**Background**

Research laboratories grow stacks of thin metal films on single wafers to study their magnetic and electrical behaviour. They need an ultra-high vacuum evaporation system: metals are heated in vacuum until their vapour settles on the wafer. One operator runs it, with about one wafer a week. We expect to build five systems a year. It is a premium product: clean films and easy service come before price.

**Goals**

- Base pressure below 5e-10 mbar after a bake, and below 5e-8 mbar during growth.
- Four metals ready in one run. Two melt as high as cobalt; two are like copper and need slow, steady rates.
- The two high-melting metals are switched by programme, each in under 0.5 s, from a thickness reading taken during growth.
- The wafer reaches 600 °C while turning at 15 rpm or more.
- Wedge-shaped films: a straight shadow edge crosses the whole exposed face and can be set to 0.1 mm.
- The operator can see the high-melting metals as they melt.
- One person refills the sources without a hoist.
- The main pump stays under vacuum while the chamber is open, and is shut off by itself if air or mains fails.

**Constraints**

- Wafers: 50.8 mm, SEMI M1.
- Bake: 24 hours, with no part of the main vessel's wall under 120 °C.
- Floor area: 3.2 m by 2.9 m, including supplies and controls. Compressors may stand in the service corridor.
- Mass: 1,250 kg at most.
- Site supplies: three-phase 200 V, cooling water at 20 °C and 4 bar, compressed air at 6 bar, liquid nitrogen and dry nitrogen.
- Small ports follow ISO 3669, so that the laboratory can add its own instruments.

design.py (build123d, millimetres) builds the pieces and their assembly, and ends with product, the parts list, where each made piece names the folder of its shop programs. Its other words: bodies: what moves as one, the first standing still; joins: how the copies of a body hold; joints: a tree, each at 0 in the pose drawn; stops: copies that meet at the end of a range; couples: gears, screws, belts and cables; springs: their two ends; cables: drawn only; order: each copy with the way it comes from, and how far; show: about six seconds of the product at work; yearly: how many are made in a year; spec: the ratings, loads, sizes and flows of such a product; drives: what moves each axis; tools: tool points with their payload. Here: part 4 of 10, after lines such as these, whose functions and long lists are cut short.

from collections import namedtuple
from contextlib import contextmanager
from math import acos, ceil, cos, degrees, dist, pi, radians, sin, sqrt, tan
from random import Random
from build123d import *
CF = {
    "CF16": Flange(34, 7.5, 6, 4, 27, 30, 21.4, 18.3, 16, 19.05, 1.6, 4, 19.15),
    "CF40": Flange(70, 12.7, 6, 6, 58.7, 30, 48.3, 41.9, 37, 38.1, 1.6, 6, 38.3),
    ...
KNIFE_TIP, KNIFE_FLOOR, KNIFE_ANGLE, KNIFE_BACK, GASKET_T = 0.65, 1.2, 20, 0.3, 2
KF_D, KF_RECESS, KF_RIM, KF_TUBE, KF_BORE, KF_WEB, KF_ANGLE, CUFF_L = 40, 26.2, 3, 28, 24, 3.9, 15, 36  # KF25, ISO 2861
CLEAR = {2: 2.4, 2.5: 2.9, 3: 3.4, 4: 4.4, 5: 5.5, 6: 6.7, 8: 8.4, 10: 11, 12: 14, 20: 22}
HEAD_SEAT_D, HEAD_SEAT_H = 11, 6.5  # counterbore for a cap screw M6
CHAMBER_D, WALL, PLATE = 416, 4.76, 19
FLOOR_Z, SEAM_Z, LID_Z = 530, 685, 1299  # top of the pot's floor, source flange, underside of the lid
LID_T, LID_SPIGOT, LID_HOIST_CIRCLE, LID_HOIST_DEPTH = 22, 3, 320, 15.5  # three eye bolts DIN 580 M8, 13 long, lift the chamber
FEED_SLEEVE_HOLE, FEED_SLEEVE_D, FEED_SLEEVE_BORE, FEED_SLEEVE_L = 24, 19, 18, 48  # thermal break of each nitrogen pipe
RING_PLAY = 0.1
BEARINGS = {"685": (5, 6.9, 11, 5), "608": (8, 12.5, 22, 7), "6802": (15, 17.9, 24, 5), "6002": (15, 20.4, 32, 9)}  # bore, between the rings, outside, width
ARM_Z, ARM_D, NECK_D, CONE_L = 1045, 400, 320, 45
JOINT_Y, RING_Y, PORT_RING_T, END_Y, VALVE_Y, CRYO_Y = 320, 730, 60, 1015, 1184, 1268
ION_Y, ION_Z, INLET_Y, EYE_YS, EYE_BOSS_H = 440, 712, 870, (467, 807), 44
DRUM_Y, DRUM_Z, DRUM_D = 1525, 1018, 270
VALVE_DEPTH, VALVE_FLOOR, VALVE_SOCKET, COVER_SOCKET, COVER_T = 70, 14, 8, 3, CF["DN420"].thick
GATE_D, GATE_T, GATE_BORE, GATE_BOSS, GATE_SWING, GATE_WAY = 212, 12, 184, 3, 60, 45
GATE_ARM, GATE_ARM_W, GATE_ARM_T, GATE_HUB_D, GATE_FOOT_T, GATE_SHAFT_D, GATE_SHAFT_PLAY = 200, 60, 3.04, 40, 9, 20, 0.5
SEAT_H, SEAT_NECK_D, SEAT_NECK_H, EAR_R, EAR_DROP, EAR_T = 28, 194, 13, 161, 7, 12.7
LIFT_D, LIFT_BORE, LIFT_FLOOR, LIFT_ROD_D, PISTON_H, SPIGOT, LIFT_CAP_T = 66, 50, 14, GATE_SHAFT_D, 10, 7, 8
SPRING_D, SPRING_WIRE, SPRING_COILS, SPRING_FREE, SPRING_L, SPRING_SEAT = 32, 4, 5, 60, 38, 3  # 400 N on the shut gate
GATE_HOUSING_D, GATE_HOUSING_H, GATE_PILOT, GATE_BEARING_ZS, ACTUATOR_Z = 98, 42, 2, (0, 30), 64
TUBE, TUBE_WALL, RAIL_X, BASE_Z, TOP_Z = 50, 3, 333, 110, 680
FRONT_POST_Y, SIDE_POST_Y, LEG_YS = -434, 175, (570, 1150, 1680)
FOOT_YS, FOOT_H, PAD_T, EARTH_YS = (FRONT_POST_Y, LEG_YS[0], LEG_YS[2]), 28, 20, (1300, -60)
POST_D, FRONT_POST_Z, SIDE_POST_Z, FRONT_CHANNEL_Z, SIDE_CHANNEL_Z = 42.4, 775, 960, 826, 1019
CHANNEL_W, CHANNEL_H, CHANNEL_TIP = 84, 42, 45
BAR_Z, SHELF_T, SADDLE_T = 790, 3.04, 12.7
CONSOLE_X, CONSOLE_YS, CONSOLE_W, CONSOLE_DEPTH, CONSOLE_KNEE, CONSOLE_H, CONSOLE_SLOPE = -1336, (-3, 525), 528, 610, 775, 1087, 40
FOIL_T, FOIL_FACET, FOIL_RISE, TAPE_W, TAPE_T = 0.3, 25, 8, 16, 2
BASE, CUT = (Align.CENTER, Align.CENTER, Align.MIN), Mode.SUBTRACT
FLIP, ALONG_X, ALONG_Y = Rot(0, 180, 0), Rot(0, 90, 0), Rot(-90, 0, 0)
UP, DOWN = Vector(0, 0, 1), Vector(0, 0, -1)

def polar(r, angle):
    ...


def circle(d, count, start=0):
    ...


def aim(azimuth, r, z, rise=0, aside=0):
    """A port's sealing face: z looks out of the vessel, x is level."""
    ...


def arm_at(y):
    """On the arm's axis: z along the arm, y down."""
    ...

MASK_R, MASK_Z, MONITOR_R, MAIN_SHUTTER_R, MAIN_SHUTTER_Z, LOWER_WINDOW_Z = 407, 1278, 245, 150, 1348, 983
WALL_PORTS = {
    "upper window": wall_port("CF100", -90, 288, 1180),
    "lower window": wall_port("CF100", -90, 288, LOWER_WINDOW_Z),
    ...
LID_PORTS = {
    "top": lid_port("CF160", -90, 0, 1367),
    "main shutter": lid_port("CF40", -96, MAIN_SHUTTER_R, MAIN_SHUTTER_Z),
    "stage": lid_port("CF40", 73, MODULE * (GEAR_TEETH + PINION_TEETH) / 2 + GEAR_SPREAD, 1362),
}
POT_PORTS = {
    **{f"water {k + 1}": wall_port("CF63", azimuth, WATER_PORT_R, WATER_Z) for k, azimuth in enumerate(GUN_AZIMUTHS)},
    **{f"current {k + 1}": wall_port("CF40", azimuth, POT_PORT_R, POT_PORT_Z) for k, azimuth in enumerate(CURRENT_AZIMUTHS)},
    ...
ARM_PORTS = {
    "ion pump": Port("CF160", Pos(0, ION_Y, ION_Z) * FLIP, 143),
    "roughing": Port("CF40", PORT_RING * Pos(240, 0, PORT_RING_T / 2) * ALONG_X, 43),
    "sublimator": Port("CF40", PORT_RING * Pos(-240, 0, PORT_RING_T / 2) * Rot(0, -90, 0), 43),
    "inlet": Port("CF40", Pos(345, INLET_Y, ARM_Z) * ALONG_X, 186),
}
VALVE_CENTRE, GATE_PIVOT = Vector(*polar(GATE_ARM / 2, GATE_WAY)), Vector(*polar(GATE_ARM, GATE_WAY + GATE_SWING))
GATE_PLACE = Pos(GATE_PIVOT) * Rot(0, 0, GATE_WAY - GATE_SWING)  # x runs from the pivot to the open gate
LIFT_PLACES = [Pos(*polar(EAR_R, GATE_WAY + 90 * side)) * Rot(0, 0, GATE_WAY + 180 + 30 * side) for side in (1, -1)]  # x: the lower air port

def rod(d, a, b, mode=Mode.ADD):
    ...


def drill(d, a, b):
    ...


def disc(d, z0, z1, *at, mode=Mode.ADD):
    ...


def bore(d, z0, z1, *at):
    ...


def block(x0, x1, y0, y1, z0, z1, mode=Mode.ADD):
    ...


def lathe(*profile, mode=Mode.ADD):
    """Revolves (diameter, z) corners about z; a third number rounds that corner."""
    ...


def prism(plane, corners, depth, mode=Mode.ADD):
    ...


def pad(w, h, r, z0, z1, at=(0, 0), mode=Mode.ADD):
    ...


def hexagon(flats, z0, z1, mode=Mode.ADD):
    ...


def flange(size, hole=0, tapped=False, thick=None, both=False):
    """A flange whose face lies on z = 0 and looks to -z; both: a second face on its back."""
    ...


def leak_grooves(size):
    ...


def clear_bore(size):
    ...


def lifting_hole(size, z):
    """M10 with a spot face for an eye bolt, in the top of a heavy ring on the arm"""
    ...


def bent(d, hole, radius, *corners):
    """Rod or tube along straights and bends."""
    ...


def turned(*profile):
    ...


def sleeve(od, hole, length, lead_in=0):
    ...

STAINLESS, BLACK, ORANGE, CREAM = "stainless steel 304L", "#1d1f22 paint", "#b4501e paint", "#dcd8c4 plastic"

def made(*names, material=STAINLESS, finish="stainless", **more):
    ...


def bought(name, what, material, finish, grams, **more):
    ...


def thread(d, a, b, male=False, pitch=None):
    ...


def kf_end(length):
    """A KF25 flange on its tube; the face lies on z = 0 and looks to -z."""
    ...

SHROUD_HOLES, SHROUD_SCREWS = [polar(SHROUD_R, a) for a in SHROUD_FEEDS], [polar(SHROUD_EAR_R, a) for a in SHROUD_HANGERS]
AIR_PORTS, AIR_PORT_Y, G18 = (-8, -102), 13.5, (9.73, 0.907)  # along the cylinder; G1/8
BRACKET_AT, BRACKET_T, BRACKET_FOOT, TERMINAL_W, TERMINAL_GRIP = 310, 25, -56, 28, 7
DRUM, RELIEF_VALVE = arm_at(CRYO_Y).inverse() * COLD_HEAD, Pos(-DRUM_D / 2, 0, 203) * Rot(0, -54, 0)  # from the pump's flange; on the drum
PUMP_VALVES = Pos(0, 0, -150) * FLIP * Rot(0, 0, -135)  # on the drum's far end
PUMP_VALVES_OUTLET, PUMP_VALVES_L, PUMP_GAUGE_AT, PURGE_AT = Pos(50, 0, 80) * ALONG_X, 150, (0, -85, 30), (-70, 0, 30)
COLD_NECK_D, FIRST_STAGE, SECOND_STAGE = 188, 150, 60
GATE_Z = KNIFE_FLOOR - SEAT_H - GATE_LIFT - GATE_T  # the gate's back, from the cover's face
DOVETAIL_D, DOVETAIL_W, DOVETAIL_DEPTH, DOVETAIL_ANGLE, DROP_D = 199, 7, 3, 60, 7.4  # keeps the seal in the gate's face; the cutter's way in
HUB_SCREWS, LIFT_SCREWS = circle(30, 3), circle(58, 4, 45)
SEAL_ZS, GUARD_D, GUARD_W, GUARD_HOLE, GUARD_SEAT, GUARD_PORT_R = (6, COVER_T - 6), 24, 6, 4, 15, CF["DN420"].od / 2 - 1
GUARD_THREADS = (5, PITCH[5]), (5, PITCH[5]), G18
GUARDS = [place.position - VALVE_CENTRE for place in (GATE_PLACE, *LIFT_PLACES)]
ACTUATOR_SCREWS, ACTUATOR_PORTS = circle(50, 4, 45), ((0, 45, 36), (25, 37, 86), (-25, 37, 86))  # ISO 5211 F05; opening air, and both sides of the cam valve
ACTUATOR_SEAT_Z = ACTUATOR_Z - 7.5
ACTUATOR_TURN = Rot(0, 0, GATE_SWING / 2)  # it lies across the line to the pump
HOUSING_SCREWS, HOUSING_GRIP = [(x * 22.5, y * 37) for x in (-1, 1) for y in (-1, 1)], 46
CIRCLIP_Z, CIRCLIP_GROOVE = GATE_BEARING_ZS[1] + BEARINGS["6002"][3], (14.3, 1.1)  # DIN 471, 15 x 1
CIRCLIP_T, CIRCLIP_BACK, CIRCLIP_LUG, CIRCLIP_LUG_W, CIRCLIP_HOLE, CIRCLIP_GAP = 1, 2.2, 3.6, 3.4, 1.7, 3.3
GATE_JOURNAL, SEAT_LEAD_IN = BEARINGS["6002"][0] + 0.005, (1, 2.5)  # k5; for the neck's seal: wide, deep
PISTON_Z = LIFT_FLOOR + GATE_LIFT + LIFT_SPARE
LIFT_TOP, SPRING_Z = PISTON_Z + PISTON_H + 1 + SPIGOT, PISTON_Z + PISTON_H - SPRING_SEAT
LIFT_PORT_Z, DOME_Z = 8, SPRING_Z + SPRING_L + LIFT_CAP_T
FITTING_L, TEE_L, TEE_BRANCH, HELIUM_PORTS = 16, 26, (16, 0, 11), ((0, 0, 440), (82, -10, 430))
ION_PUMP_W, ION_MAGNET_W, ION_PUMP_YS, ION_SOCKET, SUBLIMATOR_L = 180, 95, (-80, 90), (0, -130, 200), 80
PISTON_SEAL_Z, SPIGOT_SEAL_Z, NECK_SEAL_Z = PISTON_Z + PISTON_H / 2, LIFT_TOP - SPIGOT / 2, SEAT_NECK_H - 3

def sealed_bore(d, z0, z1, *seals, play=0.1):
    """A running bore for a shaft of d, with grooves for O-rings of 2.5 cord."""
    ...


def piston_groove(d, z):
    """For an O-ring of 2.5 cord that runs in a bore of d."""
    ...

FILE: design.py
def make_valve_cover():
    with BuildPart() as cover:
        flange("DN420")
        leak_grooves("DN420")
        with Locations(-VALVE_CENTRE):
            bore(SEAT_NECK_D, 0, COVER_T)
            bore(CF["CF200"].socket, COVER_T - COVER_SOCKET, COVER_T)
            Cone(SEAT_NECK_D / 2 + SEAT_LEAD_IN[0], SEAT_NECK_D / 2, SEAT_LEAD_IN[1], align=BASE, mode=CUT)
        with Locations(Pos(-VALVE_CENTRE) * GATE_PLACE * ACTUATOR_TURN):
            bore(GATE_HUB_D, COVER_T - GATE_PILOT - 0.5, COVER_T)
            bore(4, COVER_T - 11, COVER_T, *HOUSING_SCREWS)
        with Locations(*[Pos(-VALVE_CENTRE) * place for place in LIFT_PLACES]):
            bore(4, COVER_T - 11, COVER_T, *LIFT_SCREWS)
        for shaft, (thread_d, _) in zip(GUARDS, GUARD_THREADS):
            with Locations(shaft):
                sealed_bore(GATE_SHAFT_D, 0, COVER_T, *SEAL_ZS, play=GATE_SHAFT_PLAY)  # bearings and cylinders guide the shafts: steel never rubs on steel
                bore(GUARD_D, (COVER_T - GUARD_W) / 2, (COVER_T + GUARD_W) / 2)
            for d, r in ((GUARD_HOLE, shaft.length), (thread_d, GUARD_PORT_R - 6), (GUARD_SEAT, GUARD_PORT_R)):
                drill(d, *[shaft.normalized() * far + UP * COVER_T / 2 for far in (r, GUARD_PORT_R + 2)])
        lifting_hole("DN420", COVER_T / 2)
    return cover.part


def make_gate():
    floor, lip = GATE_T - DOVETAIL_DEPTH, DOVETAIL_W - 2 * DOVETAIL_DEPTH / tan(radians(DOVETAIL_ANGLE))
    with BuildPart() as gate:
        lathe((0, -GATE_BOSS), (GATE_HUB_D, -GATE_BOSS), (GATE_HUB_D, 0), (GATE_D, 0), (GATE_D, GATE_T),
              (DOVETAIL_D + lip, GATE_T), (DOVETAIL_D + DOVETAIL_W, floor), (DOVETAIL_D - DOVETAIL_W, floor), (DOVETAIL_D - lip, GATE_T), (0, GATE_T))
        bore(DROP_D, floor, GATE_T, (0, DOVETAIL_D / 2))
        bore(5, -GATE_BOSS, 10 - GATE_BOSS, *HUB_SCREWS)
    return gate.part


def make_gate_arm():
    """A leaf: stiff in the plane of its swing, it yields as the ring sets the gate on the pegs."""
    with BuildPart() as arm:
        with BuildSketch():
            SlotCenterPoint((GATE_ARM / 2, 0), (0, 0), GATE_ARM_W)
        extrude(amount=GATE_ARM_T)
        with Locations((0, 0), (GATE_ARM, 0)):
            bore(CLEAR[5], 0, GATE_ARM_T, *HUB_SCREWS)
    return arm.part


def make_sealing_ring():
    """Its origin lies on its shoulder; the neck slides in the cover, and the face meets the gate's seal."""
    neck = SEAT_NECK_D - 0.2
    with BuildPart() as ring:
        lathe((GATE_BORE, -SEAT_H), (GATE_D, -SEAT_H), (GATE_D, 0), (neck, 0), (neck, SEAT_NECK_H - 0.5), (neck - 1, SEAT_NECK_H), (GATE_BORE, SEAT_NECK_H))
        piston_groove(SEAT_NECK_D, NECK_SEAL_Z)
    return ring.part


def make_ring_ear():
    with BuildPart() as ear:
        prism(Plane.XY, [(100, -22), (EAR_R, -14), (EAR_R, 14), (100, 22)], EAR_T)
        disc(28, 0, EAR_T, (EAR_R, 0))
        bore(GATE_D + 0.2, 0, EAR_T)
        bore(CLEAR[6], 0, EAR_T, (EAR_R, 0))
    return ear.part


def o_ring(hole, cord):
    with BuildPart() as ring:
        Torus((hole + cord) / 2, cord / 2)
    return ring.part


def make_gate_seal():
    return o_ring(DOVETAIL_D - 4, 4)


def make_neck_seal():
    return o_ring(SEAT_NECK_D - 5, 2.5)


def make_shaft_seal():
    return o_ring(GATE_SHAFT_D, 2.5)


def make_piston_seal():
    return o_ring(LIFT_BORE - 5, 2.5)


def make_lift_cylinder():
    """It and the pieces that follow have their origin on the valve cover's back. Air under the piston lifts the ring."""
    with BuildPart() as cylinder:
        lathe((0, 0), (LIFT_D, 0), (LIFT_D, LIFT_TOP), (LIFT_BORE + 1, LIFT_TOP), (LIFT_BORE, LIFT_TOP - 1.5), (LIFT_BORE, LIFT_FLOOR),
              (42, LIFT_FLOOR), (42, LIFT_FLOOR - 1), (0, LIFT_FLOOR - 1))
        sealed_bore(LIFT_ROD_D, 0, LIFT_FLOOR, LIFT_FLOOR / 2)
        bore(CLEAR[4], 0, LIFT_TOP, *LIFT_SCREWS)
        block(LIFT_D / 2 - 1, LIFT_D, -12, 12, 0, LIFT_TOP, CUT)
        drill(5, (LIFT_D / 2 - 7, 0, LIFT_PORT_Z), (LIFT_D, 0, LIFT_PORT_Z))
        drill(3, (16, 0, LIFT_PORT_Z), (LIFT_D, 0, LIFT_PORT_Z))
        bore(3, LIFT_PORT_Z, LIFT_FLOOR, (18, 0))
    return cylinder.part


def make_lift_piston():
    tip, crown, d = KNIFE_FLOOR - EAR_DROP - COVER_T, PISTON_Z + PISTON_H, LIFT_BORE - 0.15
    with BuildPart() as piston:
        lathe((0, tip), (LIFT_ROD_D - 1.2, tip), (LIFT_ROD_D, tip + 2), (LIFT_ROD_D, PISTON_Z), (d, PISTON_Z), (d, crown), (0, crown))
        piston_groove(LIFT_BORE, PISTON_SEAL_Z)
        bore(SPRING_D + 1, SPRING_Z, crown)
        bore(6, tip, tip + 11)
    return piston.part


def make_closing_spring():
    return sleeve(SPRING_D, SPRING_D - 2 * SPRING_WIRE, SPRING_L)


def make_lift_cap():
    """The spring stands in its dome; air through the dome presses the ring on the gate."""
    with BuildPart() as cap:
        lathe((0, LIFT_TOP - SPIGOT), (LIFT_BORE - 0.1, LIFT_TOP - SPIGOT), (LIFT_BORE - 0.1, LIFT_TOP), (LIFT_D, LIFT_TOP), (LIFT_D, LIFT_TOP + LIFT_CAP_T),
              (44, LIFT_TOP + LIFT_CAP_T), (44, DOME_Z - 2), (40, DOME_Z), (0, DOME_Z))
        piston_groove(LIFT_BORE, SPIGOT_SEAL_Z)
        bore(SPRING_D + 1, 0, SPRING_Z + SPRING_L)
        bore(5, 0, DOME_Z)
        bore(CLEAR[4], LIFT_TOP, DOME_Z, *LIFT_SCREWS)
    return cap.part


def make_gate_housing():
    seat, width = BEARINGS["6002"][2] - 0.02, BEARINGS["6002"][3]  # seats N7
    pilot = GATE_HUB_D - 0.05
    with BuildPart() as housing:
        lathe((0, -GATE_PILOT), (pilot - 1, -GATE_PILOT), (pilot, 0.5 - GATE_PILOT), (pilot, 0), (GATE_HOUSING_D, 0), (GATE_HOUSING_D, GATE_HOUSING_H), (0, GATE_HOUSING_H))
        bore(27, 0, GATE_HOUSING_H)
        bore(seat, -GATE_PILOT, GATE_BEARING_ZS[0] + width)
        bore(seat, GATE_BEARING_ZS[1], GATE_HOUSING_H)
        bore(CLEAR[4], 0, GATE_HOUSING_H, *HOUSING_SCREWS)
    return housing.part


def make_actuator_plate():
    """Its spigot centres it on the housing and keeps the upper bearing in."""
    with BuildPart() as plate:
        disc(GATE_HOUSING_D, GATE_HOUSING_H, ACTUATOR_Z)
        disc(BEARINGS["6002"][2] - 0.1, CIRCLIP_Z + RING_PLAY, GATE_HOUSING_H)
        bore(26, 0, ACTUATOR_Z)
        bore(CLEAR[6], 0, ACTUATOR_Z, *ACTUATOR_SCREWS)
        bore(HEAD_SEAT_D, 0, ACTUATOR_SEAT_Z, *ACTUATOR_SCREWS)
        bore(CLEAR[4], 0, ACTUATOR_Z, *HOUSING_SCREWS)
        bore(8, HOUSING_GRIP, ACTUATOR_Z, *HOUSING_SCREWS)
    return plate.part


def make_gate_shaft():
    foot, seat, (root, wide) = GATE_Z - GATE_BOSS - COVER_T, GATE_JOURNAL, CIRCLIP_GROOVE
    with BuildPart() as shaft:
        lathe((0, foot), (GATE_HUB_D, foot), (GATE_HUB_D, foot + GATE_FOOT_T), (GATE_SHAFT_D, foot + GATE_FOOT_T), (GATE_SHAFT_D, -2), (GATE_SHAFT_D - 1.2, 0),
              (seat, 0), (seat, CIRCLIP_Z), (root, CIRCLIP_Z), (root, CIRCLIP_Z + wide), (seat, CIRCLIP_Z + wide), (seat, ACTUATOR_Z - 2), (0, ACTUATOR_Z - 2))
        pad(10.95, 10.95, 1, ACTUATOR_Z - 2, ACTUATOR_Z + 13)  # ISO 5211 square 11
        bore(5, foot, foot + GATE_FOOT_T, *HUB_SCREWS)
    return shaft.part


def make_shaft_circlip():
    inner, across = CIRCLIP_GROOVE[0] / 2, (CIRCLIP_GAP + CIRCLIP_LUG_W) / 2
    with BuildPart() as ring:
        with BuildSketch() as flat:
            with Locations((0, 0.2 * CIRCLIP_BACK)):
                Circle(inner + 0.8 * CIRCLIP_BACK)  # off centre: the ring thins toward its lugs
            with Locations((-across, -0.6 * inner), (across, -0.6 * inner)):
                Rectangle(CIRCLIP_LUG_W, inner + CIRCLIP_LUG, align=(Align.CENTER, Align.MAX))
            Circle(inner + CIRCLIP_LUG, mode=Mode.INTERSECT)
            Circle(inner, mode=CUT)
            Rectangle(CIRCLIP_GAP, inner + 2 * CIRCLIP_LUG, align=(Align.CENTER, Align.MAX), mode=CUT)
            fillet(flat.vertices(), 0.15 * CIRCLIP_BACK)
            down = sqrt((inner + CIRCLIP_LUG - CIRCLIP_HOLE) ** 2 - across ** 2)
            with Locations((-across, -down), (across, -down)):
                Circle(CIRCLIP_HOLE / 2, mode=CUT)  # for the pliers
        extrude(amount=CIRCLIP_T)
    return ring.part


def make_gate_actuator_body():
    """Its springs shut the gate. Air reaches the ring's pistons through a check valve in the box on top, and leaves only by a valve that a cam opens when the gate is shut."""
    with BuildPart() as body:
        block(-73.5, 73.5, -32.5, 32.5, 0, 72)
        chamfer(body.edges().filter_by(Axis.X), 6)
        pad(90, 50, 6, 72, 100)
        bore(21.1, 0, 94)
        bore(30.1, 20, 52)
        bore(6, 0, 8.4, *ACTUATOR_SCREWS)
        for x, y, z in ACTUATOR_PORTS:
            rod(12, (x, 24, z), (x, y, z))
    return body.part


def make_gate_actuator_pinion():
    with BuildPart() as pinion:
        disc(21, 0, 92)
        disc(30, 20, 52)
        block(-5.5, 5.5, -5.5, 5.5, 0, 14, CUT)
    return pinion.part


def make_air_fitting():
    return turned((2.5, -4), (5, -4), (5, 0), (9, 0), (9, FITTING_L), (2.5, FITTING_L))


def make_air_tee():
    with BuildPart() as tee:
        lathe((0, -4), (5, -4), (5, 0), (9, 0), (9, TEE_L), (0, TEE_L))
        rod(8.5, (0, 0, TEE_BRANCH[2]), TEE_BRANCH)
        bore(2.5, -4, TEE_L)
        drill(2.4, (0, 0, TEE_BRANCH[2]), TEE_BRANCH)
    return tee.part


def make_cryopump_vessel():
    with BuildPart() as vessel:
        flange("CF200")
        disc(206, 20, DRUM_Y - CRYO_Y)
        add(DRUM * turned((0, -150), (DRUM_D - 30, -150), (DRUM_D, -135), (DRUM_D, 182), (132, 276), (132, 284), (0, 284)))
        with Locations(DRUM * RELIEF_VALVE):  # its sprung poppet, drawn shut, lifts at 0.15 bar
            disc(20, -18, 0)
            bore(12, -25, -7)
            bore(8, -5, 0)
        with Locations(DRUM * PUMP_VALVES):
            bore(KF_BORE, -10, 0)
        bore(200, 0, DRUM_Y - CRYO_Y)
        add(DRUM * turned((0, -142), (DRUM_D - 30, -142), (DRUM_D - 6, -130), (DRUM_D - 6, 180), (124, 276), (0, 276)), mode=CUT)
        add(DRUM * turned((0, SECOND_STAGE), (32, SECOND_STAGE), (32, FIRST_STAGE), (96, FIRST_STAGE), (96, FIRST_STAGE + 8), (70, FIRST_STAGE + 8), (70, 280), (0, 280)))  # cold finger
        add([cold_louvre(), DRUM * cold_array(), DRUM * helium_couplings(), DRUM * PUMP_VALVES * regeneration_valves()])
    return vessel.part


def cold_louvre():
    """With the shield that carries it, at 80 K on the cold finger's first stage"""
    with BuildPart() as louvre:
        disc(COLD_NECK_D, 46, DRUM_Y - CRYO_Y)
        add(DRUM * Pos(0, 0, -115) * sleeve(246, 0, FIRST_STAGE + 115))
        bore(COLD_NECK_D - 2, 46, DRUM_Y - CRYO_Y)
        add(DRUM * turned((0, -114), (244, -114), (244, FIRST_STAGE - 3), (40, FIRST_STAGE - 3), (40, FIRST_STAGE), (0, FIRST_STAGE)), mode=CUT)
        for d in (50, 95, 140, 185):
            lathe((d, 40), (d - 2, 40), (d - 40, 60), (d - 38, 60))
        block(0.5 - COLD_NECK_D / 2, COLD_NECK_D / 2 - 0.5, -1, 1, 46, 52)
    return louvre.part


def cold_array():
    """At 12 K, on the second stage: copper fins that are coated with charcoal"""
    with BuildPart() as array:
        disc(40, -75, SECOND_STAGE)
        for z in range(SECOND_STAGE, -75, -22):
            disc(150, z - 1, z)
        bore(36, -75, SECOND_STAGE - 4)
    return array.part


def make_cryopump_head():
    with BuildPart() as head:
        lathe((0, 284), (94, 284), (94, 354), (116, 354), (116, 366), (110, 369), (0, 369))
        disc(7, 284, 354, *circle(104, 6, 15))
        disc(8, 369, 372, *circle(100, 6, 15))  # the tie rods' nuts
        lathe((22, 369), (46, 369), (46, 373), (22, 373))  # the coupling's flange and its screws
        disc(6, 373, 376, *circle(37, 4, 45))
    return head.part


def helium_couplings():
    (_, _, supply), (x, y, back) = HELIUM_PORTS
    with BuildPart() as couplings:
        lathe((0, 369), (22, 369), (22, 395), (16, 395), (16, 405), (26, 405), (26, supply), (0, supply))
        bent(10, 0, 15, (59, 0, 284), (59, 0, 300), (x, y, 325), (x, y, back - 50))
        disc(24, back - 50, back, (x, y))
    return couplings.part


def regeneration_valves():
    """Roughing valve, Pirani gauge and purge valve: with them the pump is regenerated behind the shut gate"""
    x, _, z = PUMP_VALVES_OUTLET.position
    with BuildPart() as valves:
        lathe((0, 0), (KF_TUBE, 0), (KF_TUBE, 55), (44, 55), (44, 102), (50, 102), (50, PUMP_VALVES_L - 3), (46, PUMP_VALVES_L), (0, PUMP_VALVES_L))
        add(PUMP_VALVES_OUTLET * FLIP * kf_end(35))
        for end in (Vector(PUMP_GAUGE_AT), Vector(PURGE_AT)):
            root = Vector(0, 0, end.Z)
            rod(12, root, end)
            rod(30, root + (end - root) * 0.4, end)
        bore(KF_BORE, 0, 96)
        drill(22, (0, 0, z), (x, 0, z))
    return valves.part


def make_ion_pump_body():
    with BuildPart() as body:
        flange("CF160")
        disc(CF["CF160"].tube, 20, 95)
        block(-ION_PUMP_W / 2, ION_PUMP_W / 2, *ION_PUMP_YS, 92, 412)
        bore(clear_bore("CF160"), 0, 100)
        block(-86, 86, -76, 86, 96, 408, CUT)
        for x in (-86, 46):  # two packs of anode cells between titanium plates
            block(x, x + 40, -66, 76, 120, 390)
            for y in (-41, 5, 51):
                for z in range(145, 380, 44):
                    drill(40, (x + 3 if x < 0 else x, y, z), (x + 40 if x < 0 else x + 37, y, z))
        rod(30, ION_SOCKET, (0, ION_PUMP_YS[0] + 1, ION_SOCKET[2]))  # high-voltage socket
        for side in (-1, 1):  # magnets
            pad(ION_MAGNET_W, ION_PUMP_YS[1] - ION_PUMP_YS[0], 10, 100, 404, (side * (ION_PUMP_W + ION_MAGNET_W) / 2, sum(ION_PUMP_YS) / 2))
    return body.part


def make_sublimator():
    with BuildPart() as cartridge:
        flange("CF40")
        lathe((0, 12), (34, 12), (34, 70), (16, SUBLIMATOR_L), (0, SUBLIMATOR_L))
        disc(6, -290, 2)
        disc(2, -290, 2, *circle(22, 4))
        for z in (-293, -190):
            disc(28, z, z + 3)
    return cartridge.part


GATE_ACTUATOR = "spring-return rack and pinion air actuator, bore 52, F05, square 11, 60 degrees, springs 12 to 9 N m, with two reed switches and cam valve box"
CRYOPUMP = "cryopump CF200, 1500 l/s, side cold head, with relief valve, air-opened roughing valve KF25, gauge and purge valve 24 V"
ION_PUMP, VENT_HOSE = "ion pump CF160, 150 l/s, 5 kV, with bake heater 200 V 300 W", "nitrogen vent hose 23 x 10 with compression coupling"
made("Arm tube", "Arm cone", "Front neck", "Rear neck", "Well tube", "Port ring", "End plate", "Eye boss", "Well outer skin", "Well inner skin",
     "Well front ring", "Well rear ring", "Well stay", "Well feed pipe", "Baffle", "Valve body", "Gate peg", "Valve cover", "Sealing ring", "Ring ear", "Lift piston",
     "Gate", "Gate shaft", "Gate housing")
made("Gate arm", material="stainless spring steel 301")
made("Closing spring", material="spring steel", finish="zinc steel")
made("Lift cylinder", "Lift cap", "Actuator plate", material="aluminium 6061-T6", finish="aluminium")
bought("Eye bolt", "eye bolt DIN580 M12, 340 kg", "forged steel C15E", "blackened steel", 163, threads=[thread(12, (0, 0, -20.5), (0, 0, 0), True)])
bought("Vent coupling", VENT_HOSE, "stainless steel 304", "steel", 160)
bought("Vent collar", VENT_HOSE, "aluminium", "#c8202a paint", 25)
bought("Vent hose", VENT_HOSE, "PTFE", "white plastic", 180)
bought("Insulated hose", "foam-insulated liquid nitrogen hose 48 x 9", "foam", "white plastic", 150)
bought("Gate seal", "ORING 195x4", "rubber FKM", "black rubber", 14)
bought("Shaft seal", "ORING 20x2.5", "rubber FKM", "black rubber", 0.6)
bought("Neck seal", "ORING 189x2.5", "rubber FKM", "black rubber", 5.4)
bought("Piston seal", "ORING 45x2.5", "rubber FKM", "black rubber", 1.3)
bought("Shaft circlip", "shaft circlip DIN 471 15 x 1, groove 14.3 x 1.1", "spring steel", "blackened steel", 0.7, flexible=True)
bought("Gate actuator body", GATE_ACTUATOR, "aluminium", "aluminium", 1600, threads=[thread(6, (x, y, 0), (x, y, 8.4)) for x, y in ACTUATOR_SCREWS])

bought("Gate actuator pinion", GATE_ACTUATOR, "steel", "nickel", 210)
bought("Air fitting", "straight air fitting M5, tube 6", "brass", "nickel", 6, threads=[thread(5, (0, 0, 0), (0, 0, -4), True)])
bought("Air tee", "swivel run tee M5, tube 6", "brass", "nickel", 12, threads=[thread(5, (0, 0, 0), (0, 0, -4), True)])
bought("Cryopump vessel", CRYOPUMP, "stainless steel 304", "stainless", 24600)
bought("Cryopump head", CRYOPUMP, "aluminium and steel", "#9dbb9a paint", 5000)
bought("Ion pump body", ION_PUMP, "stainless steel 304", "#3a3c40 stainless", 66000)
bought("Sublimator", "titanium sublimation cartridge CF40, four filaments, 50 A", "stainless steel 304", "stainless", 750)

# ---------------------------------------------------------------- bake-out tapes and foil
# Three tapes run between the chamber's ports: the first azimuth, and the height at every 30 degrees from there
CHAMBER_TAPES, TAPE_STEP = {
    "Lower": (0, (955, 900, 848, 825, 848, 890, 910, 910, 905, 900, 912, 935)),
    "Middle": (-180, (1050, 1055, 1060, 1078, 1060, 1008, 1030)),
    "Upper": (0, (1225, 1225, 1248, 1266, 1248, 1222, 1205, 1190, 1205, 1245, 1215, 1210)),
}, 30
ARM_TAPE_YS, NECK_TAPE_YS, FLANGE_TAPE_YS, POT_TAPE_ZS, LID_TAPE_D = (250, 530, 964), (650, 838), (END_Y + 9, VALVE_Y - 12), (534, 721), 200
SPARE_FOIL = WALL_PORTS["front spare"].face * Pos(0, 0, -56)


def tape_z(which, azimuth):
    """On a smooth curve through the tape's heights."""
    start, heights = CHAMBER_TAPES[which]
    k, t = divmod((azimuth - start) % 360 / TAPE_STEP, 1)
    a, b, c, d = (heights[int(k + n) % len(heights)] for n in (-1, 0, 1, 2))
    return b + t * (c - a + t * (2 * a - 5 * b + 4 * c - d + t * (3 * (b - c) + d - a))) / 2


def make_chamber_tape(which):
    """The lower and the upper one go right round; the middle one ends at either side of the arm."""
    start, heights = CHAMBER_TAPES[which]
    hoop, r = len(heights) * TAPE_STEP == 360, CHAMBER_D / 2
    turns = range(start, start + (len(heights) - (not hoop)) * TAPE_STEP + (not hoop), 5)
    corners = (r, -TAPE_W / 2), (r + TAPE_T, -TAPE_W / 2), (r + TAPE_T, TAPE_W / 2), (r, TAPE_W / 2)
    rims = [[(*polar(out, a), tape_z(which, a) + up) for a in turns] for out, up in corners]
    edges = [Edge.make_spline(rim, periodic=hoop, parameters=list(range(len(rim) + hoop))) for rim in rims]
    sides = [Face.make_surface_from_curves(edges[k - 1], edges[k]) for k in range(4)]
    tips = [] if hoop else [Face(Wire.make_polygon([rim[k] for rim in rims])) for k in (0, -1)]
    with BuildPart() as tape:
        add(Solid(Shell(sides + tips)))
    return tape.part


def make_pot_tape():
    return sleeve(CHAMBER_D + 2 * TAPE_T, CHAMBER_D, TAPE_W)


def make_monitor_tape():
    return sleeve(CF["CF40"].tube + 2 * TAPE_T, CF["CF40"].tube, 16 * TAPE_W)


def make_arm_tape():
    return sleeve(ARM_D + 2 * TAPE_T, ARM_D, TAPE_W)


def make_neck_tape():
    return sleeve(NECK_D + 2 * TAPE_T, NECK_D, TAPE_W)


def make_flange_tape():
    return sleeve(CF["DN400"].od + 2 * TAPE_T, CF["DN400"].od, TAPE_W)


def make_lid_tape():
    return sleeve(LID_TAPE_D + 2 * TAPE_W, LID_TAPE_D, TAPE_T)


def crumpled(*profile, facet=FOIL_FACET, rise=FOIL_RISE, cuff=0):
    """Foil wound round z over (diameter, z) corners; its two edges, and a cuff past the second, are pressed down tight."""
    rows = [profile[0]]
    for a, b in zip(profile, profile[1:]):
        count = max(1, round(dist((a[0] / 2, a[1]), (b[0] / 2, b[1])) / facet))
        rows += [(a[0] + (b[0] - a[0]) * k / count, a[1] + (b[1] - a[1]) * k / count) for k in range(1, count + 1)]
    last = len(rows) - 1
    rows += [(rows[-1][0], rows[-1][1] + cuff)] * bool(cuff)
    around, chance = max(12, round(pi * max(d for d, _ in rows) / facet)), Random(len(rows))
    inner, outer = [], []
    for k, (d, z) in enumerate(rows):
        before, after, free = rows[max(k - 1, 0)], rows[min(k + 1, len(rows) - 1)], 0 < k < last
        run = Vector((after[0] - before[0]) / 2, after[1] - before[1]).normalized()
        spots = [(360 * (i + free * chance.uniform(-0.3, 0.3)) / around, free * chance.uniform(0.2, 1) * rise, ((d, z) not in profile) * chance.uniform(-0.3, 0.3) * facet) for i in range(around)]
        for skin, t in ((inner, 0), (outer, FOIL_T)):
            skin.append([Vector(*polar(d / 2 / cos(pi / around) + (lift + t) * run.Y + slip * run.X, angle), z - (lift + t) * run.X + slip * run.Y) for angle, lift, slip in spots])
    bands = [*zip(inner, inner[1:]), *zip(outer, outer[1:]), (inner[0], outer[0]), (inner[-1], outer[-1])]
    facets = [corners for a, b in bands for i in range(around) for corners in (((a[i - 1], a[i], b[i]), (a[i - 1], b[i], b[i - 1])) if i % 2 else ((a[i - 1], a[i], b[i - 1]), (a[i], b[i], b[i - 1])))]
    return Solid(Shell([Face(Wire.make_polygon(corners)) for corners in facets]))


def foil(wrap, own, ports=(), *others):
    """The wrap, torn open round ports and whatever else stands out; those are given where they stand in the machine."""
    openings = [port.face * FLIP * sleeve(CF[port.size].tube + 3, 0, port.length + 2 * CF[port.size].land + port.mitre) for port in ports]
    with BuildPart() as sheet:
        add(wrap, clean=False)
        add([own.inverse() * shape for shape in (*openings, *others)], clean=False, mode=CUT)
    return max(sheet.solids(), key=lambda solid: len(solid.faces()))


def wrapping(*sheets):
    """All the foil on one vessel and its ports."""
    with BuildPart() as wrap:
        add(list(sheets), clean=False)
    return wrap.part


def tear(*corners):
    with BuildPart() as gap:
        prism(Plane.XY, corners, 60)
    return gap.part


def make_chamber_foil():
    d = CHAMBER_D + 2 * TAPE_T
    bare = [aim(-66, 190, 1316) * tear((-50, 0), (-12, -38), (8, -44), (38, -24), (48, 0)), aim(-23, 190, 1100) * tear((-36, 0), (-12, -66), (14, -56), (38, -12), (34, 2))]
    wall = foil(crumpled((CHAMBER_D, 720.4), (d + 2, 722), (d, 1298), (CHAMBER_D, 1315)), Pos(), WALL_PORTS.values(), arm_at(0) * sleeve(ARM_D + 3, 0, 300),
                Pos(0, -CHAMBER_D / 2, FRONT_CHANNEL_Z + CHANNEL_H / 2) * Box(CHANNEL_W + 4, 60, CHANNEL_H + 4), *bare)
    window_tube = crumpled((CF["CF63"].tube, 0), (68, 10), (68, 26), (CF["CF63"].tube, 38), facet=13, rise=3)
    collar = crumpled((CF["CF40"].tube, 0), (CF["CF40"].tube + 2, 3), (64, 5), (66, 11), (CF["CF40"].tube, 14), facet=13, rise=2.5, cuff=2)
    return wrapping(wall, lid_foil(), SPARE_FOIL * spare_port_foil(), WALL_PORTS["right window"].face * FLIP * Pos(0, 0, 19) * window_tube,
                    LID_PORTS["stage"].face * Pos(0, 0, -33) * collar, WALL_PORTS["mask"].face * Pos(0, 0, 222 - MASK_R) * collar)


def lid_foil():
    top = LID_Z + LID_T
    return foil(crumpled((340, top), (300, top + 1), (215, top + 7), (178, top + 11), (CF["CF160"].tube, top + 18), facet=22, rise=4.5, cuff=5), Pos(),
                (), *[LID_PORTS[name].face * FLIP * sleeve(d, 0, 60) for name, d in (("main shutter", 42), ("stage", 42))],
                *[Pos(x, y, LID_Z) * sleeve(FEED_SLEEVE_HOLE, 0, 60) for x, y in SHROUD_HOLES])


def make_pot_foil():
    d = CHAMBER_D + 2 * TAPE_T
    return foil(crumpled((CHAMBER_D, FLOOR_Z - 14), (d, FLOOR_Z), (d, SEAM_Z - 50), (CHAMBER_D, SEAM_Z - 38)), Pos(), POT_PORTS.values())


def make_arm_foil():
    d, over = ARM_D + 2 * TAPE_T + 2, CF["DN400"].od + 2
    wrap = crumpled((d, 60), (d, 240), (over - 14, JOINT_Y - 48), (over, JOINT_Y - 36), (over, JOINT_Y + 37), (d + 26, JOINT_Y + 100), (d + 20, 620), (d - 10, 665), (NECK_D, 684))
    wall = foil(wrap, arm_at(0), [ARM_PORTS["ion pump"]], Pos(0, 0, SEAM_Z) * sleeve(CHAMBER_D + 20, 0, 700), Pos(0, EYE_YS[0], ARM_Z) * sleeve(29, 0, 300),
                Pos(0, SIDE_POST_Y, SIDE_CHANNEL_Z + CHANNEL_H / 2) * Box(2 * RAIL_X, CHANNEL_W + 4, CHANNEL_H + 4))
    ion_port = crumpled((CF["CF160"].tube, 0), (CF["CF160"].tube, 52), facet=20, rise=3)
    return wrapping(arm_at(0) * wall, Pos(0, ION_Y, ION_Z + 26) * ion_port)


def make_well_foil():
    """It also lies over the top of the port ring."""
    ring, over, edge = CF["DN320"].od, CF["DN400"].od, RING_Y + PORT_RING_T + 4
    wrap = crumpled((ring, RING_Y - 22), (ring + 2, 930), (over - 14, END_Y - 48), (over + 1, END_Y - 36), (over + 2 * TAPE_T, END_Y + 9), (over, END_Y + 33))
    bare = Pos(0, edge, ARM_Z + 95) * Box(over, ring, ring, align=(Align.CENTER, Align.MAX, Align.MAX))
    wall = foil(wrap, arm_at(0), [ARM_PORTS["inlet"]], Pos(0, EYE_YS[1], ARM_Z) * sleeve(30, 0, 300), bare)
    tube = crumpled((CF["CF40"].tube, 0), (40, 8), (40, 76), (CF["CF40"].tube, 84), facet=13, rise=2.5)
    return wrapping(arm_at(0) * wall, ARM_PORTS["roughing"].face * Pos(0, 0, 13.5) * tube, ARM_PORTS["inlet"].face * Pos(0, 0, -122) * tube)


def make_monitor_foil():
    return crumpled((CF["CF40"].tube, 0), (48, 8), (48, BRACKET_AT - 30), (CF["CF40"].tube, BRACKET_AT - 22), facet=13, rise=2.5)


def spare_port_foil():
    """Folded back from the blank flange, and torn off above it."""
    wrap = crumpled((CF["CF40"].tube, 0), (42, 10), (100, 22), (140, 44), (150, 62), facet=16, rise=7)
    return foil(wrap, SPARE_FOIL, (), SPARE_FOIL * Rot(0, 0, 12) * Pos(0, 60, 62) * Box(200, 130, 100), WALL_PORTS["right window"].face * FLIP * sleeve(78, 0, 140))


for name, grams in (("Chamber", 109), ("Pot", 20), ("Arm", 114), ("Well", 54), ("Monitor", 6)):
    bought(f"{name} foil", f"aluminium bake-out foil, wound round the {name.lower()}", "aluminium 1050-H14", "#e4e7ec aluminium", grams, flexible=True)
for name, watts, grams in (("Lower chamber", 300, 57), ("Middle chamber", 100, 28), ("Upper chamber", 250, 56), ("Pot", 300, 55), ("Lid", 150, 30),
                           ("Arm", 250, 55), ("Neck", 200, 45), ("Flange", 250, 65), ("Monitor", 60, 80)):
    bought(f"{name} tape", f"glass-fibre heating tape 16 wide, 200 V {watts} W, with thermal cut-out, for the {name.lower()}", "fabric", "white", grams)

# ---------------------------------------------------------------- frame
BASE_RAIL_Y, TOP_RAIL_Y, FRAME_END_Y = FRONT_POST_Y - TUBE / 2 - 20, LEG_YS[0] - TUBE / 2, LEG_YS[2] + TUBE / 2
CROSS_L = 2 * RAIL_X - TUBE
OUTLET_YS, SWITCH_YS, VALVE_BOX_ZS, MANIFOLD_YS = (690, 790), (848, 872), (320, 540), (250, 470)  # screws
OUTLET_Z = TOP_Z - 38
RIVET_HOLE, RIVET_HEAD_D, RIVET_HEAD_T, RIVET_L, RIVET_THREAD = 6, 9, 1, 10, 4.5  # rivet nuts M4: the tubes are too thin to tap
TRAP_PORTS, TRAP_NIPPLE = (Pos(0, 0, 305), Pos(90, 0, 60) * ALONG_X, Pos(-90, 0, 212) * Rot(0, -90, 0)), (-55, 55, 212)  # from the chamber, to the pump, from the cryopump; from the seals
TRANSFORMER_H, BOX_T = 380, 3
PUMP_INLET, PUMP_OUTLET, MIST_FILTER_H = Pos(-38, 35, 262), Pos(35, 55, 265), 116
VALVE_BOX_PORTS = [*[((-10, -120, z), (0, -1, 0)) for z in range(330, 460, 30)], *[((-38, y, 560), (0, 0, 1)) for y in range(-108, -50, 18)], *[((-25, y, 300), (0, 0, -1)) for y in (-95, -60)]]


def box_tube(length):
    pad(TUBE, TUBE, 2 * TUBE_WALL, 0, length)
    pad(TUBE - 2 * TUBE_WALL, TUBE - 2 * TUBE_WALL, TUBE_WALL, 0, length, mode=CUT)


def make_base_rail():
    """Lies along y, with its own +y down."""
    with BuildPart() as rail:
        box_tube(FRAME_END_Y + 20 - BASE_RAIL_Y)
        for y in FOOT_YS:
            drill(CLEAR[12], (0, 0, y - BASE_RAIL_Y), (0, TUBE, y - BASE_RAIL_Y))
        for d, ys in ((RIVET_HOLE, MANIFOLD_YS), (CLEAR[6], EARTH_YS)):
            for y in ys:
                drill(d, (0, 0, y - BASE_RAIL_Y), (0, -TUBE, y - BASE_RAIL_Y))
    return rail.part


def make_top_rail():
    with BuildPart() as rail:
        box_tube(FRAME_END_Y - TOP_RAIL_Y)
        drill(CLEAR[12], (0, -TUBE, DRUM_Y - TOP_RAIL_Y), (0, TUBE, DRUM_Y - TOP_RAIL_Y))
        for y in (*OUTLET_YS, *SWITCH_YS):
            drill(RIVET_HOLE, (0, TOP_Z - TUBE / 2 - OUTLET_Z, y - TOP_RAIL_Y), (TUBE, TOP_Z - TUBE / 2 - OUTLET_Z, y - TOP_RAIL_Y))
    return rail.part


def make_cross_rail():
    with BuildPart() as rail:
        box_tube(CROSS_L)
        drill(4, (0, 0, CROSS_L / 2), (TUBE, 0, CROSS_L / 2))  # underneath, it vents the tube for welding
    return rail.part


def make_frame_leg():
    with BuildPart() as leg:
        box_tube(TOP_Z - TUBE - BASE_Z)
        for z in VALVE_BOX_ZS:  # they also vent the tube for welding
            drill(RIVET_HOLE, (0, 0, z - BASE_Z), (TUBE, 0, z - BASE_Z))
    return leg.part


def make_tube_plug():
    inside = TUBE - 2 * TUBE_WALL
    with BuildPart() as plug:
        pad(TUBE, TUBE, 2 * TUBE_WALL, 0, 3)
        pad(inside - 3, inside - 3, TUBE_WALL, -12, 0)
        for z in (-4, -7.5, -11):
            pad(inside + 0.08, inside + 0.08, TUBE_WALL + 0.1, z, z + 1)
        pad(inside - 7, inside - 7, 2, -12, 0, mode=CUT)
    return plug.part


def make_rivet_nut():
    body, neck = RIVET_HOLE - 0.1, RIVET_THREAD - RIVET_L
    return turned((4, -RIVET_L), (body, -RIVET_L), (body, 0), (RIVET_HEAD_D, 0), (RIVET_HEAD_D, RIVET_HEAD_T), (4.7, RIVET_HEAD_T), (4.7, neck), (4, neck))


def make_foot_pad():
    return sleeve(36, 12, PAD_T, 0.5)


def make_levelling_foot():
    with BuildPart() as foot:
        lathe((0, 0), (50, 0), (50, 4), (20, 16), (12, 16), (12, FOOT_H + 50), (0, FOOT_H + 50))
        hexagon(17, FOOT_H - 7, FOOT_H)
    return foot.part


def make_front_post():
    return sleeve(POST_D, 36, FRONT_POST_Z - 6 - BASE_Z)


def make_side_post():
    return sleeve(POST_D, 36, SIDE_POST_Z - 6 - BASE_Z)


def make_post_cap():
    return turned((20, -30), (34, -30), (35.7, -28.5), (35.7, -6), (POST_D, -6), (POST_D, -1), (POST_D - 2, 0), (20, 0))


def saddle(d, height):
    """An upright plate that carries a drum whose axis lies height above its foot."""
    with BuildPart() as plate:
        block(-110, 110, 0, height - sqrt(d * d / 4 - 100 ** 2), -SADDLE_T / 2, SADDLE_T / 2)
        bore(d, -SADDLE_T, SADDLE_T, (0, height))
    return plate.part


def make_ring_saddle():
    return saddle(CF["DN320"].od, ARM_Z - TOP_Z)


def make_valve_saddle():
    return saddle(CF["DN420"].od, ARM_Z - VALVE_CENTRE.Y - TOP_Z)


def make_upper_shelf():
    with BuildPart() as shelf:
        pad(2 * RAIL_X + 20, 200, 5, 0, SHELF_T)
    return shelf.part


def make_lower_shelf():
    with BuildPart() as shelf:
        pad(CROSS_L - 10, LEG_YS[1] - LEG_YS[0] + 20, 5, 0, SHELF_T)
    return shelf.part


def make_pump_bar():
    with BuildPart() as bar:
        box_tube(2 * RAIL_X + TUBE)
        for z in (TUBE / 2, TUBE / 2 + 2 * RAIL_X):
            drill(CLEAR[12], (-TUBE, 0, z), (TUBE, 0, z))
    return bar.part


def make_pump_rest():
    return sleeve(36, 0, DRUM_Z - DRUM_D / 2 - BAR_Z - TUBE)


MANIFOLD_L, MANIFOLD_H, MANIFOLD_SCREW_X, GALLERY_X, GALLERY_Z, HOSE_FITTING_L, FLOW_SWITCH_L = 250, 36, -9, 8, 14, 20, 56
MANIFOLD_PORTS, G14 = (-80, -55, -30, 30, 55, 80), (13.16, 1.337)  # three feeds and three returns; G1/4


def make_water_manifold():
    """A feed gallery from one end and a return gallery from the other."""
    with BuildPart() as manifold:
        Box(MANIFOLD_H, MANIFOLD_L, MANIFOLD_H, align=BASE)
        for side in (-1, 1):
            for d, deep in ((11.8, 100), (G14[0], 12)):
                drill(d, *[(GALLERY_X, side * (MANIFOLD_L / 2 - y), GALLERY_Z) for y in (deep, 0)])
        for d, floor in ((8.8, GALLERY_Z), (G18[0], MANIFOLD_H - 8)):
            bore(d, floor, MANIFOLD_H, *[(GALLERY_X, y) for y in MANIFOLD_PORTS])
        for d, top in ((CLEAR[4], MANIFOLD_H), (RIVET_HEAD_D + 1, RIVET_HEAD_T)):
            bore(d, 0, top, *[(MANIFOLD_SCREW_X, y - sum(MANIFOLD_YS) / 2) for y in MANIFOLD_YS])
    return manifold.part


def make_hose_fitting():
    with BuildPart() as fitting:
        disc(G18[0], -6, 0)
        hexagon(14, 0, 8)
        disc(13, 8, HOSE_FITTING_L)
        bore(6, -6, HOSE_FITTING_L)
    return fitting.part


def make_water_inlet():
    with BuildPart() as inlet:
        disc(G14[0], -9, 0)
        hexagon(17, 0, 7)
        disc(16, 7, 28)
        rod(16, (0, 0, 19), (30, 0, 19))
        bore(9, -9, 23)
        drill(8, (0, 0, 19), (30, 0, 19))
    return inlet.part


def make_flow_switch():
    """One in each hearth's return"""
    with BuildPart() as switch:
        disc(G18[0], -6, 0)
        hexagon(17, 0, FLOW_SWITCH_L - 12)
        disc(13, 0, FLOW_SWITCH_L)
        bore(6, -6, FLOW_SWITCH_L)
    return switch.part


def make_line_coupling():
    return turned((0, 0), (26, 0), (26, 20), (30, 20), (30, 55), (20, 55), (20, 70), (0, 70))


def make_mains_plug():
    return turned((0, 0), (30, 0), (64, 40), (64, 110), (56, 110), (56, 150), (52, 150), (52, 112), (0, 112))


def wall_box(w, h, depth, holes):
    """Hangs from two screws near its top edge; x runs down the wall."""
    pad(h, w, 5, 0, depth, (h / 2 - 14, 0))
    spots = [(0, y - sum(holes) / 2) for y in holes]
    bore(CLEAR[4], 0, depth, *spots)
    bore(8, BOX_T, depth, *spots)


def make_outlet_box():
    with BuildPart() as box:
        wall_box(150, 80, 30, OUTLET_YS)
        bore(36, 27, 30, (32, -28), (32, 28))
    return box.part


def make_switch_box():
    with BuildPart() as box:
        wall_box(52, 92, 30, SWITCH_YS)
        block(24, 48, -7, 7, 30, 35)
    return box.part


def make_air_valve_box():
    low, high = VALVE_BOX_ZS
    with BuildPart() as box:
        block(-50, 0, -120, -TUBE / 2 - 2, low - 20, high + 20)
        block(0, BOX_T, -120, 12, low - 20, high + 20)
        block(0, BOX_T, -TUBE / 2 - 2, 12, low + 12, high - 12, CUT)
        for z in VALVE_BOX_ZS:
            drill(CLEAR[5], (0, 0, z), (BOX_T, 0, z))
        for at, out in VALVE_BOX_PORTS:
            rod(12, at, Vector(at) + Vector(out) * 10)
    return box.part


def make_ion_pump_supply():
    with BuildPart() as case:
        pad(310, 150, 6, 0, 88)
        for y in range(-45, 46, 15):
            block(-155, -153, y - 3, y + 3, 20, 68, CUT)
    return case.part


def make_bake_transformer():
    with BuildPart() as case:
        pad(250, 260, 8, 0, TRANSFORMER_H)
        disc(80, TRANSFORMER_H, TRANSFORMER_H + 25)
    return case.part


def make_foreline_trap():
    with BuildPart() as trap:
        lathe((0, 0), (140, 0), (140, 6), (110, 6), (110, 230), (124, 230), (124, 250), (60, 270), (0, 270))
        for port in TRAP_PORTS:
            add(port * FLIP * kf_end(45))
            with Locations(port):
                bore(KF_BORE, -70, 0)
        rod(9, (0, 0, TRAP_NIPPLE[2]), TRAP_NIPPLE)
        drill(4, (0, 0, TRAP_NIPPLE[2]), TRAP_NIPPLE)
        bore(106, 6, 245)
        disc(106, 90, 190)  # the basket of zeolite
        bore(12, 90, 190, (0, 0), *circle(66, 6))  # the ways between its grains
    return trap.part


made("Base rail", "Top rail", "Cross rail", "Frame leg", "Foot pad", "Front post", "Side post", "Post cap", "Ring saddle", "Valve saddle",
     "Upper shelf", "Lower shelf", material="mild steel S235", finish=BLACK)
made("Pump bar", "Pump rest", material="mild steel S235", finish="grey paint")
made("Water manifold", material="brass C360", finish="brass")
bought("Tube plug", "ribbed square tube plug 50 x 50", "LDPE", "black plastic", 12)
bought("Rivet nut", "blind rivet nut M4, flat head, sheet 0.5-3, steel", "zinc steel", "zinc steel", 1.38, threads=[thread(4, (0, 0, RIVET_THREAD - RIVET_L), (0, 0, -RIVET_L))])
bought("Levelling foot", "levelling foot M12 x 50, fixed base 50, 450 kg", "zinc steel", "zinc steel", 180, threads=[thread(12, (0, 0, FOOT_H), (0, 0, FOOT_H + 50), True)])
bought("Hose fitting", "push-in fitting G1/8, tube 8", "brass", "nickel", 15, threads=[thread(G18[0], (0, 0, 0), (0, 0, -6), True, G18[1])])
bought("Water inlet", "self-sealing elbow coupling G1/4 for cooling water", "brass", "nickel", 50, threads=[thread(G14[0], (0, 0, 0), (0, 0, -9), True, G14[1])])
bought("Flow switch", "in-line water flow switch G1/8 to tube 8, 5 l/min, 24 V", "brass", "brass", 90, threads=[thread(G18[0], (0, 0, 0), (0, 0, -6), True, G18[1])])
bought("Line coupling", "self-sealing line coupling 30", "stainless steel 304", "stainless", 200)
bought("Mains plug", "industrial plug, three poles and earth, 250 V 50 A", "PA6", "#2f5fa8 plastic", 330)
bought("Outlet box", "twin outlet box 250 V 20 A", "PC", CREAM, 220)
bought("Switch box", "enclosed motor switch 250 V 10 A", "PC", CREAM, 120)
bought("Air valve box", "enclosed valve island, six spring-return 5/2 solenoid valves 24 V 1 W, with regulator, sequence valve and pressure switch", "aluminium", "#5d9cc4 paint", 1600)
bought("Ion pump supply", "ion pump supply 5 kV 100 W, 200 V", "steel", "#5d9cc4 paint", 5000)
bought("Bake transformer", "cased variable transformer 200 V 5 kVA for bake-out, 14 outlets fused 3.15 A", "steel and copper", "#6b5a48 paint", 24000)
bought("Foreline trap", "foreline trap KF25, two inlets and a nipple 6, zeolite, floor standing", "stainless steel 304", "stainless", 3000)

# ---------------------------------------------------------------- vane pump, gun supplies, control rack


def make_vane_pump_oil_box():
    with BuildPart() as box:
        block(-70, 70, -250, 0, 30, 230)
        fillet(box.edges().filter_by(Axis.Y), 14)
        for z in range(70, 200, 30):
            for x in (-70, 67):
                block(x, x + 3, -235, -15, z, z + 8, CUT)
        for d, z in ((36, 130), (18, 52)):  # sight glass and drain plug
            rod(d, (0, -256, z), (0, -250, z))
        disc(28, 230, 240, (0, -205))  # filler plug
        add(PUMP_OUTLET * turned((0, 0), (60, 0), (76, 8), (76, 72), (78, 72), (78, 80), (52, 86), (52, MIST_FILTER_H - 4), (16, MIST_FILTER_H), (0, MIST_FILTER_H)))  # mist filter
    return box.part


def make_vane_pump_body():
    motor = Pos(0, 100, 125) * ALONG_Y
    with BuildPart() as body:
        block(-75, 75, 0, 100, 30, 240)
        fillet(body.edges().filter_by(Axis.Y).group_by(Axis.Z)[-1], 14)
        pad(170, 460, 12, 0, 30, (0, 30))
        add(motor * turned((0, 0), (150, 0), (150, 12), (132, 12), (132, 160), (150, 160), (150, 230, 18), (100, 230), (100, 227), (0, 227)))
        with Locations(motor), PolarLocations(68, 20):  # cooling fins
            Box(12, 3, 160, align=BASE)
        rod(62, (100, 60, 215), (100, 210, 215))
        block(40, 90, 110, 190, 150, 205)
        block(-82, -50, 165, 235, 90, 160)  # terminal box
        add(PUMP_OUTLET * FLIP * sleeve(30, 0, 25))
        disc(22, 240, 256, (30, 16))  # gas ballast knob
        add(PUMP_INLET * FLIP * kf_end(25))
    return body.part


CONSOLE_SETBACK = (CONSOLE_H - CONSOLE_KNEE) * tan(radians(CONSOLE_SLOPE))
CONSOLE_FRONT = Plane((0, 0, 0), (0, 1, 0), (1, 0, 0))
CONSOLE_DESK = Plane((0, 0, CONSOLE_KNEE), (0, 1, 0), (cos(radians(CONSOLE_SLOPE)), 0, sin(radians(CONSOLE_SLOPE))))
CONSOLE_METERS, CONSOLE_DIAL = ((-110, 290), (90, 290), (CONSOLE_W - 125, 320), (CONSOLE_W + 80, 320)), (125, 130)
LATCH_XS, LATCH_SIZE, LATCH_Z, LOCK_Z = (205, CONSOLE_W - 175), (30, 140), 630, 685  # the doors' flush latches
CONSOLE_PLATES = ((150, 26, (0, 738)), (60, 26, (480, 738)), (44, 10, (130, 648)), (44, 10, (CONSOLE_W - 122, 640)))  # name and legend plates: width, height, place
RIGHT_BAY = Pos(0, CONSOLE_W, 0)
VENT_L, VENT_W, VENT_PITCH, VENT_ROWS = 170, 8, 20, 5


def vents(*places):
    """Two columns of cooling slots at each place, too narrow for a finger."""
    with Locations(*places), GridLocations(VENT_L + VENT_PITCH, VENT_PITCH, 2, VENT_ROWS):
        Box(VENT_L, VENT_W, 8, mode=CUT)


def dial_ticks(place, r, count, span):
    """Engraved ticks on an arc about +y."""
    with Locations(place), PolarLocations(r, count, 90 - span / 2, span, endpoint=True):
        Box(7, 1, 0.8, mode=CUT)


def make_gun_supply_case():
    with BuildPart() as case:
        prism(Plane.XZ.offset(-CONSOLE_W / 2 + 2), [(0, 50), (0, CONSOLE_KNEE), (-CONSOLE_SETBACK, CONSOLE_H), (-CONSOLE_DEPTH, CONSOLE_H), (-CONSOLE_DEPTH, 50)], CONSOLE_W - 4)
        for x in (-50, 50 - CONSOLE_DEPTH):
            for y in (-200, 175):
                rod(60, (x, y, 30), (x, y + 25, 30))
        vents(*[Plane((-CONSOLE_DEPTH, 0, z), (0, 1, 0), (1, 0, 0)) for z in (180, CONSOLE_H - 130)])
        add(RIGHT_BAY * case.part)
        add(console_controls())
    return case.part


def make_gun_supply_panels():
    half = CONSOLE_W / 2 - 38
    with BuildPart() as panels:
        block(0, 3, -half, half, 90, CONSOLE_KNEE - 20)
        with Locations(CONSOLE_DESK):
            block(-half, half, 20, 390, 0, 3)
        block(30 - CONSOLE_DEPTH, -CONSOLE_SETBACK - 20, -half, half, CONSOLE_H, CONSOLE_H + 2)
        for y in (-CONSOLE_W / 2, CONSOLE_W / 2 - 2):
            prism(Plane.XZ.offset(y), [(-35, 90), (-35, CONSOLE_KNEE - 12), (-CONSOLE_SETBACK - 16, CONSOLE_H - 35), (35 - CONSOLE_DEPTH, CONSOLE_H - 35), (35 - CONSOLE_DEPTH, 90)], 2)
        add(RIGHT_BAY * panels.part)
        with BuildSketch(CONSOLE_FRONT.offset(3)):
            with Locations(*[(x, LATCH_Z) for x in LATCH_XS]):
                RectangleRounded(*LATCH_SIZE, 4)
        extrude(amount=2)
    return panels.part
